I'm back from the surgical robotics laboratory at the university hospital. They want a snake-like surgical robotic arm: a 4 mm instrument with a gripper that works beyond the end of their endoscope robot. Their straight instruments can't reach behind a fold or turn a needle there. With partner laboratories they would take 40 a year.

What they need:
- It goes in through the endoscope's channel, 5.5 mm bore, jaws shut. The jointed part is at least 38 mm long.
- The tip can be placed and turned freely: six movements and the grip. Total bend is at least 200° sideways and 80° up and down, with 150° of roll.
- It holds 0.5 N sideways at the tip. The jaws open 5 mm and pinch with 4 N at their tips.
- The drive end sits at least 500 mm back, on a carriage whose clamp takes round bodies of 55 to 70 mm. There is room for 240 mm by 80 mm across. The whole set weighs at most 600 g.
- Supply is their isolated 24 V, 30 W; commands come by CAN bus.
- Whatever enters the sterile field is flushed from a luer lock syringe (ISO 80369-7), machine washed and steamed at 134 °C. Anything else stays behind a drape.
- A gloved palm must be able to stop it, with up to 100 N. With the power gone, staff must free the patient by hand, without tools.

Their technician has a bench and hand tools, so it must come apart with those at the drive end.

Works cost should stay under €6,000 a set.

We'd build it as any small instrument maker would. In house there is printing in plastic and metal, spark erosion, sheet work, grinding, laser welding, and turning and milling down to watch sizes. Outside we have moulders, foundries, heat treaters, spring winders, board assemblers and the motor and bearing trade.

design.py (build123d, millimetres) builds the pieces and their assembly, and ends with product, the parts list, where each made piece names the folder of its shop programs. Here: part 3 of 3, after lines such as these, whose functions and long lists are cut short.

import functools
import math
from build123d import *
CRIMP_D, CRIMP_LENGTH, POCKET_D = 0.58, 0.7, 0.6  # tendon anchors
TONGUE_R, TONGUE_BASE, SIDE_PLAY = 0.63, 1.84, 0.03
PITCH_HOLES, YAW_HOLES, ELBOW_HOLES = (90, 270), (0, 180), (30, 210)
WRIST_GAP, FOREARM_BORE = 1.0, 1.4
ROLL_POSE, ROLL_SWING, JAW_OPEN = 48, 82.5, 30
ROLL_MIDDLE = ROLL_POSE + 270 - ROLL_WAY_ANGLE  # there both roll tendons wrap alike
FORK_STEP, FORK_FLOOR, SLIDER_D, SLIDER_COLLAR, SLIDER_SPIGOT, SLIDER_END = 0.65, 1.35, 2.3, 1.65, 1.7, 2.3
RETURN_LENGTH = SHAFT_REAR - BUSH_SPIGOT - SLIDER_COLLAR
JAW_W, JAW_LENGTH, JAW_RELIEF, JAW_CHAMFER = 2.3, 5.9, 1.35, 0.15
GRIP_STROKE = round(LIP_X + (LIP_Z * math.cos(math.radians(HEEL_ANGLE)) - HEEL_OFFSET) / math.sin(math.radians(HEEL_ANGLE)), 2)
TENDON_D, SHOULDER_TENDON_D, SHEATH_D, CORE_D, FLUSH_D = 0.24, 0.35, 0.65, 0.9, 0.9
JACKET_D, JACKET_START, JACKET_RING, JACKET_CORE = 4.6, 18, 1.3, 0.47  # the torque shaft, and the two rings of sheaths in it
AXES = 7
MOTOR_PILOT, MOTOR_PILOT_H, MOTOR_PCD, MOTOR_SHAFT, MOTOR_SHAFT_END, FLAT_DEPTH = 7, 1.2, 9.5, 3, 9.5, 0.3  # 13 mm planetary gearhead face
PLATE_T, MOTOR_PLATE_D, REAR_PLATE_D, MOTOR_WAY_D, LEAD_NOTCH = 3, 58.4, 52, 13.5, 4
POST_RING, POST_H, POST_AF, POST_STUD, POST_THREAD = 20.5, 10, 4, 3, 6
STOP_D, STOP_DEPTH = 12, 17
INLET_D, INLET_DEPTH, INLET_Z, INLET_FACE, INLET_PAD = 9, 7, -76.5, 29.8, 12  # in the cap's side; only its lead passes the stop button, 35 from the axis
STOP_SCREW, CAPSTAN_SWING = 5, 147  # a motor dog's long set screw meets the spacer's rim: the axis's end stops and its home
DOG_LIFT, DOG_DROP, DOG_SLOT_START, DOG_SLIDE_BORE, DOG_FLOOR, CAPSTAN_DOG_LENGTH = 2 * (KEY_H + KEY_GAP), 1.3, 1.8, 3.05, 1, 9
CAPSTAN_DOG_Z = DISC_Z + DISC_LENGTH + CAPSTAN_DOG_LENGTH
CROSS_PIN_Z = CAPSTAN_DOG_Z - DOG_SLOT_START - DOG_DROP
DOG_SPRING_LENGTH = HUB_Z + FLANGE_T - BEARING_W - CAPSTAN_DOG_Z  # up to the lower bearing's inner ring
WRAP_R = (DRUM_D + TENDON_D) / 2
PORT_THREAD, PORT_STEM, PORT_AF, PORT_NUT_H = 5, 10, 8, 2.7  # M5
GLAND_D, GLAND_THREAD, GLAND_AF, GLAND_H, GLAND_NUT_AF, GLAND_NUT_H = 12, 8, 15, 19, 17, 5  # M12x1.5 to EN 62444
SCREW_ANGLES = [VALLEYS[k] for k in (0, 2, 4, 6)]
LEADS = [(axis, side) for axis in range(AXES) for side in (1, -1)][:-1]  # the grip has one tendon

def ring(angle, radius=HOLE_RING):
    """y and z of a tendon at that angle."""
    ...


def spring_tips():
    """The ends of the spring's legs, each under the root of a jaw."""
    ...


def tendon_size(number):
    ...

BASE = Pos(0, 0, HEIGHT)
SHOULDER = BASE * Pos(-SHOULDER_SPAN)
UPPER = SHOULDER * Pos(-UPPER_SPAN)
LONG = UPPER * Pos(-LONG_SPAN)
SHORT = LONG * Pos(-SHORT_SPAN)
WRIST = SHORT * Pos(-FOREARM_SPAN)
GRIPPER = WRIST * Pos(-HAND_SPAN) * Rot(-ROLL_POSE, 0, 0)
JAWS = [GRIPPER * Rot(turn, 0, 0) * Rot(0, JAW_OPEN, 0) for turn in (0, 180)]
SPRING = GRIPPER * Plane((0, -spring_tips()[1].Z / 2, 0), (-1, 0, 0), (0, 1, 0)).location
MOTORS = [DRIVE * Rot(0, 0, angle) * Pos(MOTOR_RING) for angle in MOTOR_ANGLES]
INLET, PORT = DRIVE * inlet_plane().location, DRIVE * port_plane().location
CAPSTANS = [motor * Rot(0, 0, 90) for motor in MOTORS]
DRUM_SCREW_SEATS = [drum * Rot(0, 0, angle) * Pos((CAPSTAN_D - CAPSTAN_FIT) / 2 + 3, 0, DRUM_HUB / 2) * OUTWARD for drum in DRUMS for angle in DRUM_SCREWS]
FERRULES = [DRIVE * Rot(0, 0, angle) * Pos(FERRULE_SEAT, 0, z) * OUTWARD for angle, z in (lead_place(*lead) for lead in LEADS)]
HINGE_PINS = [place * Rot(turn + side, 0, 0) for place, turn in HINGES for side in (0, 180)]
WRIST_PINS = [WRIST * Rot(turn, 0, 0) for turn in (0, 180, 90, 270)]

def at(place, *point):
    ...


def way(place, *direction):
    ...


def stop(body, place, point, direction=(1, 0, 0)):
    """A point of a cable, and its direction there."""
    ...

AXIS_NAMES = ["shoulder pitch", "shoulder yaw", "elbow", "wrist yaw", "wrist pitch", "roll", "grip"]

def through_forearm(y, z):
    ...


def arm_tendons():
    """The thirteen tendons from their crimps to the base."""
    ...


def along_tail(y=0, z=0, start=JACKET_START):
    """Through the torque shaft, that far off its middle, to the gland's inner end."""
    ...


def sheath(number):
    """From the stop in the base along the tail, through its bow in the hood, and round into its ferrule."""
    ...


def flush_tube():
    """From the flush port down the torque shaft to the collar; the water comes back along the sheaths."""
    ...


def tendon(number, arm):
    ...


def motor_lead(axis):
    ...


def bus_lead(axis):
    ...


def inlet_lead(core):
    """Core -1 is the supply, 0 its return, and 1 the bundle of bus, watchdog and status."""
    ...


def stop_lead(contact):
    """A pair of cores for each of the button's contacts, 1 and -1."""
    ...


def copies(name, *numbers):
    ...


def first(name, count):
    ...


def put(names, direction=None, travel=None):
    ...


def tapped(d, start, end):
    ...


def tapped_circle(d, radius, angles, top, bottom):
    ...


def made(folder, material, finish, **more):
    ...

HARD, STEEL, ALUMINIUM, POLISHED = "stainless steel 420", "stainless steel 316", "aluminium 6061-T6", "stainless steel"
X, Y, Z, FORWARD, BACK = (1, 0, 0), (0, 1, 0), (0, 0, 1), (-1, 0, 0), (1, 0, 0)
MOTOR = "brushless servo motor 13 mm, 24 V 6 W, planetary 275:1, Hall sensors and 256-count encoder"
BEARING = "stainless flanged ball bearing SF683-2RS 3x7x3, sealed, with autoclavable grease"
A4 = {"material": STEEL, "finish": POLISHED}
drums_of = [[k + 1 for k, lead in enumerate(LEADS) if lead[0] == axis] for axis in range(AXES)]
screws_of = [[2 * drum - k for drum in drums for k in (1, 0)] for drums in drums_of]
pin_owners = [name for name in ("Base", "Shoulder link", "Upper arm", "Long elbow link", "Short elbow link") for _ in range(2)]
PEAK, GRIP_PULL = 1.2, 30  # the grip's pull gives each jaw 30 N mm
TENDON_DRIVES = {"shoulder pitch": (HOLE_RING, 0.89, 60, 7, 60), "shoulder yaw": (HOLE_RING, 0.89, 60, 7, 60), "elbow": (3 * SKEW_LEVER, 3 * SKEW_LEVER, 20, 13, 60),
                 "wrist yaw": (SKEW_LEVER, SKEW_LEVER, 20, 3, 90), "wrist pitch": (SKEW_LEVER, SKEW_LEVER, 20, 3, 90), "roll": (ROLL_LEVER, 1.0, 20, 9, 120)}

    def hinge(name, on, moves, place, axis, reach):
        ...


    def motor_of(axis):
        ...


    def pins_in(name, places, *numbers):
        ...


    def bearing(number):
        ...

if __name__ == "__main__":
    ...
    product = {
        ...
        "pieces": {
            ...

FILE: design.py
            "Wrist pin": made("wrist_pin", HARD, POLISHED),
            "Journal pin": made("journal_pin", HARD, POLISHED),
            "Thrust bush": made("thrust_bush", "PPSU", "#8f8d88 plastic"),
            "Roll shaft": made("roll_shaft", HARD, POLISHED),
            "Return spring": made("return_spring", "stainless steel 304", POLISHED),
            "Slider": made("slider", STEEL, POLISHED),
            "Jaw": made("jaw", HARD, POLISHED),
            "Pivot pin": made("pivot_pin", "stainless steel 304", POLISHED),  # hard-drawn
            "Spring arbor": made("spring_arbor", STEEL, POLISHED),
            "Jaw spring": made("jaw_spring", "stainless spring steel 301", "phosphor bronze", flexible=True),  # the bronze tint that stress relieving leaves
            "Sheath stop": made("sheath_stop", STEEL, POLISHED),
            "Tail collar": made("tail_collar", "stainless steel 17-4 PH", POLISHED),  # hardened at 480 °C once it is welded to stop and tubes
            "Tendon seal": {"bought": "medical RTV silicone, poured", "material": "silicone", "finish": "grey rubber", "grams": 0.005},
            "Tendon crimp": {"bought": "swaged sleeve terminal 0.58 x 0.7 for cable to 0.35", "material": "stainless steel 304", "finish": POLISHED, "grams": 0.0012},
            "Tail tube": {"bought": "hypodermic tube 2.4 x 0.1, cut 3.4 long", "material": "stainless steel 304", "finish": POLISHED, "grams": 0.019},
            "Tail liner": {"bought": "PTFE sleeving 2.2 x 2.05, cut 1.8 long", "material": "PTFE", "finish": "white plastic", "grams": 0.002},
            "Shrink sleeve": {"bought": "medical PVDF heat-shrink sleeving 6.4, unlined, cut 4.5 long", "material": "PTFE", "finish": "#3c3e3e plastic", "grams": 0.02, "flexible": True},  # PVDF
            "Motor plate": made("motor_plate", ALUMINIUM, "aluminium"),
            "Bearing plate": made("bearing_plate", ALUMINIUM, "aluminium", threads=tapped_circle(2.5, POST_RING, SCREW_ANGLES, PLATE_T, 0)),
            "Rear plate": made("rear_plate", ALUMINIUM, "aluminium"),
            "Column": made("column", ALUMINIUM, "aluminium"),
            "Spacer": made("spacer", ALUMINIUM, "aluminium"),
            "Sheath hub": made("sheath_hub", ALUMINIUM, "aluminium"),
            "Ferrule": made("ferrule", "stainless steel 303", POLISHED),
            "Dog spring": made("dog_spring", "stainless steel 304", POLISHED),
            "Capstan shaft": made("capstan_shaft", "stainless steel 303", POLISHED),
            "Drum": made("drum", ALUMINIUM, "aluminium"),
            "Capstan dog": made("capstan_dog", ALUMINIUM, "aluminium"),
            "Drive disc": made("drive_disc", "acetal (POM)", "black plastic"),
            "Motor dog": made("motor_dog", ALUMINIUM, "aluminium"),
            "Adapter frame": made("adapter_frame", "PA12", "white plastic"),
            "Adapter lid": made("adapter_lid", "PA12", "white plastic"),
            "Cassette floor": made("cassette_floor", "PA12", "white plastic"),
            "Hood": made("hood", "PA12", "white plastic"),
            "Controller card": made("controller_card", "FR4", "green plastic"),
            "Hub board": made("hub_board", "FR4", "green plastic"),
            "Cover": made("cover", "PA12", "white plastic"),
            "End cap": made("end_cap", "PA12", "white plastic"),
            "Gearmotor": {"bought": MOTOR, "material": "stainless steel 304", "finish": "blackened steel", "grams": 31, "threads": tapped_circle(1.6, MOTOR_PCD / 2, (90, 270), 0, -3)},
            "Gearmotor shaft": {"bought": MOTOR, "material": "stainless steel 420", "finish": POLISHED, "grams": 0.8},
            "Dog seal": {"bought": "ORING 6x1.5", "material": "rubber EPDM"},
            "Bearing outer ring": {"bought": BEARING, "material": HARD, "finish": POLISHED, "grams": 0.37},
            "Bearing inner ring": {"bought": BEARING, "material": HARD, "finish": POLISHED, "grams": 0.16},
            "Standoff": {"bought": "hexagon standoff M2.5 x 10, male-female", "material": "brass C360", "finish": "brass", "grams": 1,
                         "threads": [tapped(2.5, (0, 0, -POST_H), (0, 0, POST_THREAD - POST_H)), {**tapped(2.5, (0, 0, 0), (0, 0, POST_STUD)), "male": True}]},
            "Stop button": {"bought": "emergency stop button 12 mm, two break contacts, 24 V 1 A", "material": "PA6", "finish": "red plastic", "grams": 9,
                            "threads": [{"male": True, "d": STOP_D, "pitch": 0.75, "from": [0, 0, 0], "to": [0, 0, 8]}]},
            "Stop button nut": {"bought": "panel nut M12x0.75", "material": "brass C360", "finish": "chrome", "grams": 1,
                                "threads": [{"male": False, "d": STOP_D, "pitch": 0.75, "from": [0, 0, 0], "to": [0, 0, 2]}]},
            "Inlet": {"bought": "supply and bus lead, 6 cores, 4 mm, 150 mm long, with moulded right-angle bush M9x0.6 and cable socket", "material": "PA6", "finish": "black plastic", "grams": 11,
                      "threads": [{"male": True, "d": INLET_D, "pitch": 0.6, "from": [0, 0, 0], "to": [0, 0, 6]}]},
            "Inlet nut": {"bought": "panel nut M9x0.6", "material": "brass C360", "finish": "chrome", "grams": 0.7,
                          "threads": [{"male": False, "d": INLET_D, "pitch": 0.6, "from": [0, 0, 0], "to": [0, 0, 2]}]},
            "Gland": {"bought": "cable gland M12x1.5, 3 to 6.5 mm", "material": "PA6", "finish": "grey plastic", "grams": 3.3,
                      "threads": [{"male": True, "d": GLAND_D, "pitch": 1.5, "from": [0, 0, 0], "to": [0, 0, -GLAND_THREAD]}]},
            "Gland nut": {"bought": "gland lock nut M12x1.5", "material": "PA6", "finish": "grey plastic", "grams": 0.8,
                          "threads": [{"male": False, "d": GLAND_D, "pitch": 1.5, "from": [0, 0, 0], "to": [0, 0, GLAND_NUT_H]}]},
            "Flush port": {"bought": "female luer-lock port, M5, for 0.9 mm tube", **A4, "grams": 3,
                           "threads": [{**tapped(PORT_THREAD, (0, 0, 0), (0, 0, -PORT_STEM)), "male": True}]},
            "Flush port nut": {"bought": "panel nut M5", **A4, "grams": 0.7, "threads": [tapped(PORT_THREAD, (0, 0, 0), (0, 0, PORT_NUT_H))]},
            "Adapter screw": {"bought": "TAPPING 2.2x6.5", **A4},
            # Every screw that goes into metal has low-strength threadlocker.
            "Motor screw": {"bought": "ISO4762 M1.6x5"},
            "Stop screw": {"bought": "ISO4026 M2x5"},
            "Front column screw": {"bought": "ISO4762 M4x10"},
            "Rear column screw": {"bought": "ISO4762 M4x8"},
            "Cover screw": {"bought": "ISO10642 M3x8", **A4},
            "End cap screw": {"bought": "ISO4762 M2.5x16"},
            "Front dowel": {"bought": "ISO2338 2x8"},
            "Rear dowel": {"bought": "ISO2338 2x6"},
            "Cross pin": {"bought": "ISO2338 1.5x8", **A4},
            "Drum screw": {"bought": "ISO4026 M2x3", **A4},
            "Stack screw": {"bought": "ISO4762 M2x8", **A4},
            "Cassette screw": {"bought": "ISO4762 M2.5x6", **A4},
            "Hub dowel": {"bought": "ISO2338 2x6", **A4},
        },
        "bodies": {
            "base": ["Base-1"],
            "shoulder link": ["Shoulder link-1", *copies("Hinge pin", 3, 4), *copies("Tendon crimp", 1, 2)],
            "upper arm": ["Upper arm-1", *copies("Hinge pin", 5, 6), *copies("Tendon crimp", 3, 4)],
            "long elbow link": ["Long elbow link-1", *copies("Hinge pin", 7, 8)],
            "short elbow link": ["Short elbow link-1", *copies("Hinge pin", 9, 10)],
            "forearm": ["Forearm-1", *copies("Wrist pin", 1, 2), *copies("Tendon crimp", 5, 6)],
            "wrist centre": ["Wrist centre-1"],
            "roll housing": ["Roll housing-1", *copies("Wrist pin", 3, 4), "Journal pin-1", *copies("Tendon crimp", 7, 8, 9, 10)],
            "roll shaft": ["Roll shaft-1", "Thrust bush-1", "Return spring-1", *copies("Tendon crimp", 11, 12)],
            "slider": ["Slider-1", "Pivot pin-1", "Spring arbor-1", "Jaw spring-1", "Tendon crimp-13"],
            "upper jaw": ["Jaw-1"],
            "lower jaw": ["Jaw-2"],
            **{f"{name} capstan": [*[f"{piece}-{k + 1}" for piece in ("Capstan shaft", "Cross pin", "Dog spring", "Drive disc", "Motor dog", "Stop screw", "Dog seal", "Gearmotor shaft")],
                                   *copies("Bearing inner ring", k + 1, k + 1 + AXES), *copies("Drum", *drums_of[k]), *copies("Drum screw", *screws_of[k])]
               for k, name in enumerate(AXIS_NAMES)},
            **{f"{name} dog": copies("Capstan dog", k + 1) for k, name in enumerate(AXIS_NAMES)},
        },
        "joins": [
            *[[f"Hinge pin-{k + 1}", f"{owner}-1", "weld"] for k, owner in enumerate(pin_owners)],
            *[[f"Wrist pin-{k + 1}", f"{owner}-1", "weld"] for k, owner in enumerate(("Forearm", "Forearm", "Roll housing", "Roll housing"))],
            ["Journal pin-1", "Roll housing-1", "press"],
            ["Thrust bush-1", "Roll shaft-1", "press"],
            ["Pivot pin-1", "Slider-1", "weld"],  # pulsed laser spots, through the eyes of the slots
            *[[name, "Roll shaft-1", "glue"] for name in copies("Tendon crimp", 11, 12)],  # their tendons pull them onto the keyholes' shoulders
            ["Sheath stop-1", "Base-1", "glue"],  # autoclavable epoxy; the sheaths push it onto its flange with 80 N and more
            ["Tail collar-1", "Sheath stop-1", "weld"],  # by pulsed laser, like the tubes
            *[[name, other, "weld"] for name in first("Tail tube", 2) for other in ("Sheath stop-1", "Tail collar-1")],
            ["Tendon seal-1", "Sheath stop-1", "glue"],  # it cures onto the primed steel
            ["Sheath stop-1", "Shrink sleeve-1", "press"],  # shrunk on
            *[[f"Tail liner-{k}", f"Tail tube-{k}", "crimp"] for k in (1, 2)],
            *[[name, "Sheath hub-1", "glue"] for name in first("Ferrule", len(LEADS))],  # the sheaths push them onto their heads
            *[[f"Bearing inner ring-{k + 1}", f"Capstan shaft-{k % AXES + 1}", "press"] for k in range(2 * AXES)],
            *[[name, "Sheath hub-1", "press"] for name in first("Hub dowel", 4)],
            *[[name, "Column-1", "press"] for name in ("Front dowel-1", "Rear dowel-1")],
            *[[f"Cross pin-{k}", f"Capstan shaft-{k}", "press"] for k in range(1, AXES + 1)],
            ["Adapter frame-1", "Cover-1", "snap"],
            ["Cassette floor-1", "Adapter lid-1", "snap"],  # lifting the cassette off is the emergency release: the arm goes limp and the jaws spring open
        ],
        "joints": [
            hinge("shoulder pitch", "base", "shoulder link", BASE, Y, [-50, 50]),
            hinge("shoulder yaw", "shoulder link", "upper arm", SHOULDER, Z, [-50, 50]),
            hinge("elbow", "upper arm", "long elbow link", UPPER, Z, [-45, 45]),
            hinge("middle elbow", "long elbow link", "short elbow link", LONG, Z, [-45, 45]),
            hinge("outer elbow", "short elbow link", "forearm", SHORT, Z, [-45, 45]),
            hinge("wrist yaw", "forearm", "wrist centre", WRIST, Z, [-45, 45]),
            hinge("wrist pitch", "wrist centre", "roll housing", WRIST, Y, [-45, 45]),
            hinge("roll", "roll housing", "roll shaft", GRIPPER, X, [ROLL_MIDDLE - ROLL_SWING, ROLL_MIDDLE + ROLL_SWING]),
            {**hinge("grip", "roll shaft", "slider", GRIPPER, BACK, [0, GRIP_STROKE]), "type": "slide"},
            hinge("upper jaw", "slider", "upper jaw", JAWS[0], (0, -1, 0), [0, JAW_OPEN]),
            hinge("lower jaw", "slider", "lower jaw", JAWS[1], (0, -1, 0), [0, JAW_OPEN]),
            *[hinge(f"{name} capstan", "base", f"{name} capstan", place, Z, [-CAPSTAN_SWING, CAPSTAN_SWING]) for name, place in zip(AXIS_NAMES, MOTORS)],
            *[{**hinge(f"{name} dog", f"{name} capstan", f"{name} dog", place * Pos(0, 0, CROSS_PIN_Z), Z, [0, DOG_LIFT]), "type": "slide"} for name, place in zip(AXIS_NAMES, MOTORS)],
        ],
        "stops": [
            *[{"joint": "grip", "at": end, "between": ["Roll shaft-1", other]} for end, other in ((0, "Pivot pin-1"), (GRIP_STROKE, "Jaw-1"))],
            *[{"joint": f"{name} capstan", "at": side * CAPSTAN_SWING, "between": [f"Stop screw-{k + 1}", "Spacer-1"]} for k, name in enumerate(AXIS_NAMES) for side in (1, -1)],
            *[{"joint": f"{name} dog", "at": end, "between": [f"Capstan dog-{k + 1}", f"{other}-{k + 1}"]}
              for k, name in enumerate(AXIS_NAMES) for end, other in ((0, "Drive disc"), (DOG_LIFT, "Cross pin"))],
        ],
        "couples": [
            # One tendon pair bends all three elbow hinges and sets the sum of their angles; friction and load share it out, not always evenly
            {"follows": "middle elbow", "drive": "elbow", "ratio": 1, "cable": True},
            {"follows": "outer elbow", "drive": "elbow", "ratio": 1, "cable": True},
            # Each capstan also makes up for the joints that its tendons cross, and the two askew wrist pairs share both wrist axes
            *[{"follows": f"{name} capstan", "drive": name, "ratio": -lever / WRAP_R, "cable": True} for name, (lever, *_) in TENDON_DRIVES.items()],
            {"follows": "grip capstan", "drive": "grip", "ratio": -math.degrees(1 / WRAP_R), "cable": True},
        ],
        "followers": [{"joint": f"{side} jaw", "between": [f"Jaw-{k}", "Roll shaft-1"], "toward": -1} for k, side in ((1, "upper"), (2, "lower"))],
        "springs": [
            {"copy": "Jaw spring-1", "from": ["upper jaw", at(SPRING, *spring_tips()[0])], "to": ["lower jaw", at(SPRING, *spring_tips()[1])]},
            {"copy": "Return spring-1", "from": ["slider", at(GRIPPER, SLIDER_COLLAR)], "to": ["roll shaft", at(GRIPPER, SLIDER_COLLAR + RETURN_LENGTH)]},
            *[{"copy": f"Dog spring-{k + 1}", "from": [f"{name} dog", at(MOTORS[k], 0, 0, CAPSTAN_DOG_Z)], "to": [f"{name} capstan", at(MOTORS[k], 0, 0, CAPSTAN_DOG_Z + DOG_SPRING_LENGTH)]}
              for k, name in enumerate(AXIS_NAMES)],
        ],
        "drives": [
            *[{"joint": name, "by": motor_of(k), "rated": (pull * lever - friction) / 1000, "peak": (PEAK * pull * lever - friction) / 1000, "speed": speed}
              for k, (name, (_, lever, pull, friction, speed)) in enumerate(TENDON_DRIVES.items())],
            {"joint": "grip", "by": motor_of(AXES - 1), "rated": GRIP_PULL, "peak": PEAK * GRIP_PULL, "speed": 5},
        ],
        "tools": [{"on": "Slider-1", "at": at(GRIPPER, -JAW_LENGTH), "payload_kg": 0.051}],
        # Supply: 24 V 1.25 A from an isolated medical supply comes in at the inlet, with the CAN bus and the host's watchdog line.
        #   Logic rail, 24 V 0.15 A: inlet, fuse F1, bus leads, and on each card a converter to 3.3 V 0.1 A for processor, Hall sensors and encoder.
        #   Motor rail, 24 V, 0.25 A a shoulder motor and 0.16 A each of the others at most, 1.3 A in all: fuse F1, relays K1 and K2 in series, soft start Q2, bus leads, each card's bridge.
        #   A current sensor on the hub board slows all motors when the set draws 1.2 A.
        # Each gearmotor, with its Hall sensors and encoder, has one ten-core lead to the card beside it. There are no brakes and no fan.
        # Stop: each break contact of the button feeds one relay's coil by the stop lead; the watchdog line switches both coils' return.
        # Homing: with the cassette off, each motor runs softly to its stop screw. Docking: it turns softly from stop to stop until both keys have dropped in and it feels its tendons.
        "cables": [
            *[{"d": tendon_size(k), "finish": POLISHED, "through": tendon(k, arm)} for k, arm in enumerate(arm_tendons())],  # 7 x 19 tungsten strand
            # Close-wound coils, coated with PTFE inside. Each bundle is soldered into one tight stem from the stop to the collar.
            *[{"d": SHEATH_D, "finish": "#77797a paint", "through": sheath(k)} for k in range(len(LEADS))],
            # The torque shaft, a laser-cut stainless tube in a polymer skin, pushes and turns the arm: it is welded into the tail collar, and clamped in the gland.
            {"d": JACKET_D, "finish": "#3c3e3e plastic", "through": along_tail()},
            {"d": FLUSH_D, "finish": "white plastic", "through": flush_tube()},  # polyimide, 0.7 bore
            {"d": CORE_D, "finish": "white plastic", "through": [stop("forearm", WRIST, (WRIST_GAP + 0.8, 0, 0)), *through_forearm(0, 0)[1:]]},  # three-bore PTFE liner
            *[{"d": d, "finish": "grey plastic", "through": lead(k)} for lead, d in ((motor_lead, 1.8), (bus_lead, 1.4)) for k in range(AXES)],
            *[{"d": 1.0, "finish": f"{colour} plastic", "through": inlet_lead(core)} for core, colour in ((-1, "red"), (0, "black"), (1, "grey"))],
            *[{"d": 0.8, "finish": "yellow plastic", "through": stop_lead(contact)} for contact in (1, -1)],
        ],
        "order": [
            {"group": "spring and arbor", "steps": [put(["Spring arbor-1"]), put(["Jaw spring-1"], way(GRIPPER, 0, -1, 0), 2)]},
            {"group": "slider", "steps": [put(["Slider-1"]), put(["Tendon crimp-13"], FORWARD, 4)]},
            {"group": "tail weldment", "steps": [put(["Sheath stop-1"]), *[put([name], BACK, 8) for name in first("Tail tube", 2)], put(["Tail collar-1"], BACK, 10)]},
            # The tinned bundles go in with rings of solder, and the tubes are heated from outside, with the liners as dams. Then the sleeve slips over the flange, and is shrunk.
            {"group": "stop", "steps": [
                put(["@tail weldment"]), *[{"put": [name], "path": [[1, 0, 0], [0, 0, 4]]} for name in first("Tail liner", 2)],
                put(["Shrink sleeve-1"], FORWARD, 8), {"put": ["Tendon seal-1"], "in_place": "poured"}]},
            {"group": "gripper", "steps": [
                put(["Roll shaft-1"]),
                put(["@slider"], FORWARD, 5),
                put(["@spring and arbor"], FORWARD, 5),
                *[put([f"Jaw-{k + 1}"], way(place, *FORWARD), 5) for k, place in enumerate(JAWS)],
                put(["Pivot pin-1"], way(GRIPPER, 0, -1, 0), 5),
            ]},
            # The chain is pinned, welded and hardened; then the tendons are threaded, and their crimps follow them in through the gaps of the hinges.
            {"group": "arm", "steps": [
                put(["Roll housing-1"]),
                put(["Wrist centre-1"], BACK, 4), *pins_in("Wrist pin", WRIST_PINS, 3, 4),
                put(["Forearm-1"], BACK, 4), *pins_in("Wrist pin", WRIST_PINS, 1, 2),
                *[step for k, link in enumerate(("Short elbow link-1", "Long elbow link-1", "Upper arm-1", "Shoulder link-1", "Base-1"))
                  for step in (put([link], BACK, 4), *pins_in("Hinge pin", HINGE_PINS, 9 - 2 * k, 10 - 2 * k))],
                *[{"put": [f"Tendon crimp-{k}"], "path": [[-CRIMP_LENGTH - SIDE_PLAY, 0, 0], [0, *ring(angle, 3)]]} for k, angle in enumerate(PITCH_HOLES + YAW_HOLES + ELBOW_HOLES, 1)],
                put(copies("Tendon crimp", 7, 8, 9, 10), FORWARD, 5),
                put(["Thrust bush-1"], FORWARD, 5),
                put(["Journal pin-1"], FORWARD, 5),
                put(["Return spring-1"], FORWARD, 5),
                put(["@gripper"], FORWARD, 6),
                put(copies("Tendon crimp", 11, 12), way(GRIPPER, *Z), 2),
                put(["@stop"], BACK, 6),
            ]},
            # Each bearing is pressed on by its inner ring, on the bench.
            *[{"group": f"capstan {k + 1}", "steps": [
                put([f"Capstan shaft-{k + 1}"]), *[put([f"Drum-{drum}"], BACK, 18) for drum in drums_of[k]], put(bearing(k + 1), FORWARD, 10), put(bearing(k + 1 + AXES), BACK, 5),
            ]} for k in range(AXES)],
            # The tail is threaded through hood and upper plate. Then the hub is strung on the bench, and the tendons get their second crimps.
            {"group": "hub", "steps": [
                put(["Sheath hub-1"]),
                *[put([f"Ferrule-{k + 1}"], way(place, 0, 0, -1), 4) for k, place in enumerate(FERRULES)],
                put(copies("Hub dowel", 1, 2), FORWARD, 5),
                put(copies("Hub dowel", 3, 4), BACK, 5),
            ]},
            {"group": "hood", "steps": [
                put(["Hood-1"]), put(["Gland-1"], BACK, 12), put(["Gland nut-1"], FORWARD, 70), put(["Flush port-1"], way(PORT, *Z), 15), put(["Flush port nut-1"], way(PORT, 0, 0, -1), 9)]},
            {"group": "adapter", "steps": [put(["Adapter frame-1"]), put(first("Drive disc", AXES), BACK, 8), put(["Adapter lid-1"], BACK, 8), put(first("Adapter screw", 4), BACK, 30)]},
            *[{"group": f"dog {k}", "steps": [put([f"Motor dog-{k}"]), put([f"Dog seal-{k}"], BACK, 6)]} for k in range(1, AXES + 1)],
            {"group": "end cap", "steps": [
                put(["End cap-1"]), put(["Inlet-1"], way(INLET, 0, 0, -1), 12), put(["Inlet nut-1"], way(INLET, *Z), 9), put(["Stop button-1"], FORWARD, 25), put(["Stop button nut-1"], BACK, 25)]},
            {"group": "motor pack", "steps": [
                put(["Motor plate-1"]),
                *[put(motor_of(k), FORWARD, 15) for k in range(AXES)],
                put(first("Motor screw", 2 * AXES), BACK, 15),
                put(["Column-1"], FORWARD, 65),
                put(["Front dowel-1"], BACK, 20),
                put(["Spacer-1"], BACK, 20),
                put(["Front column screw-1"], BACK, 25),
                *[step for k, place in enumerate(MOTORS, 1) for step in (put([f"@dog {k}"], BACK, 10), put([f"Stop screw-{k}"], way(place, *X), 12))],
                put(first("Controller card", AXES), FORWARD, 58),
                put(["Rear plate-1"], FORWARD, 15),
                put(["Rear dowel-1"], FORWARD, 15),
                put(["Rear column screw-1"], FORWARD, 18),
                put(first("Standoff", 4), FORWARD, 12),
                put(["Hub board-1"], FORWARD, 5),
                put(["Cover-1"], BACK, 90),
                put(first("Cover screw", 3), BACK, 12),
                put(["@end cap"], FORWARD, 25),
                put(first("End cap screw", 4), FORWARD, 32),
            ]},
            put(["Bearing plate-1"]),
            put(["@hub"], BACK, 8),
            put(first("Stack screw", 4), FORWARD, 10),
            put(["@arm"], FORWARD, 30),
            *[put([f"@capstan {k + 1}"], BACK, 12) for k in range(AXES)],
            # The tendons are wound on and laid into their slits while the drums are open from above.
            put(["Bearing plate-2"], BACK, 20),
            put(copies("Stack screw", 5, 6, 7, 8), BACK, 22),
            *[step for k, place in enumerate(CAPSTANS, 1) for step in (put([f"Dog spring-{k}"], FORWARD, 14), put([f"Capstan dog-{k}"], FORWARD, 6), put([f"Cross pin-{k}"], way(place, *X), 9))],
            *[put([f"Drum screw-{k + 1}"], way(place, *Z), 12) for k, place in enumerate(DRUM_SCREW_SEATS)],
            put(["Cassette floor-1"], FORWARD, 22),
            put(first("Cassette screw", 4), FORWARD, 20),
            put(["@hood"], BACK, 50),
            put(copies("Cassette screw", 5, 6, 7, 8), BACK, 45),
            put(["@adapter"], FORWARD, 28),
            put(["@motor pack"], FORWARD, 28),
        ],
        "show": [
            {"move": {"shoulder yaw": -40, "elbow": 24, "shoulder pitch": -20, "wrist pitch": -25}, "seconds": 1.4},
            {"move": {"wrist yaw": 25, "roll": -45}, "seconds": 0.8},
            {"move": {"grip": GRIP_STROKE}, "seconds": 0.5},
            {"move": {"shoulder pitch": 30, "wrist pitch": 25, "roll": 95, "wrist yaw": -20}, "seconds": 1.3},
            {"move": {"shoulder yaw": 25, "elbow": -22}, "seconds": 1.2},
            {"move": {"grip": 0}, "seconds": 0.5},
            {"move": {name: 0 for name in TENDON_DRIVES}, "seconds": 1},
        ],
        # The endoscope's carriage clamps the cover. The endoscope's channel guides the base; the torque shaft holds it lengthwise and against turning, through the tail collar.
        "stands": False,
        "mounted": ["Base-1", "Cover-1"],
        "part_of": "snake-like endoscope robot",
        "spec": {"grams": 590, "volts": 24, "watts": 30, "loads": [{"on": "Jaw-1", "newtons": 0.5, "way": [0, 0, -1], "at": at(JAWS[0], -JAW_LENGTH)}]},
    }
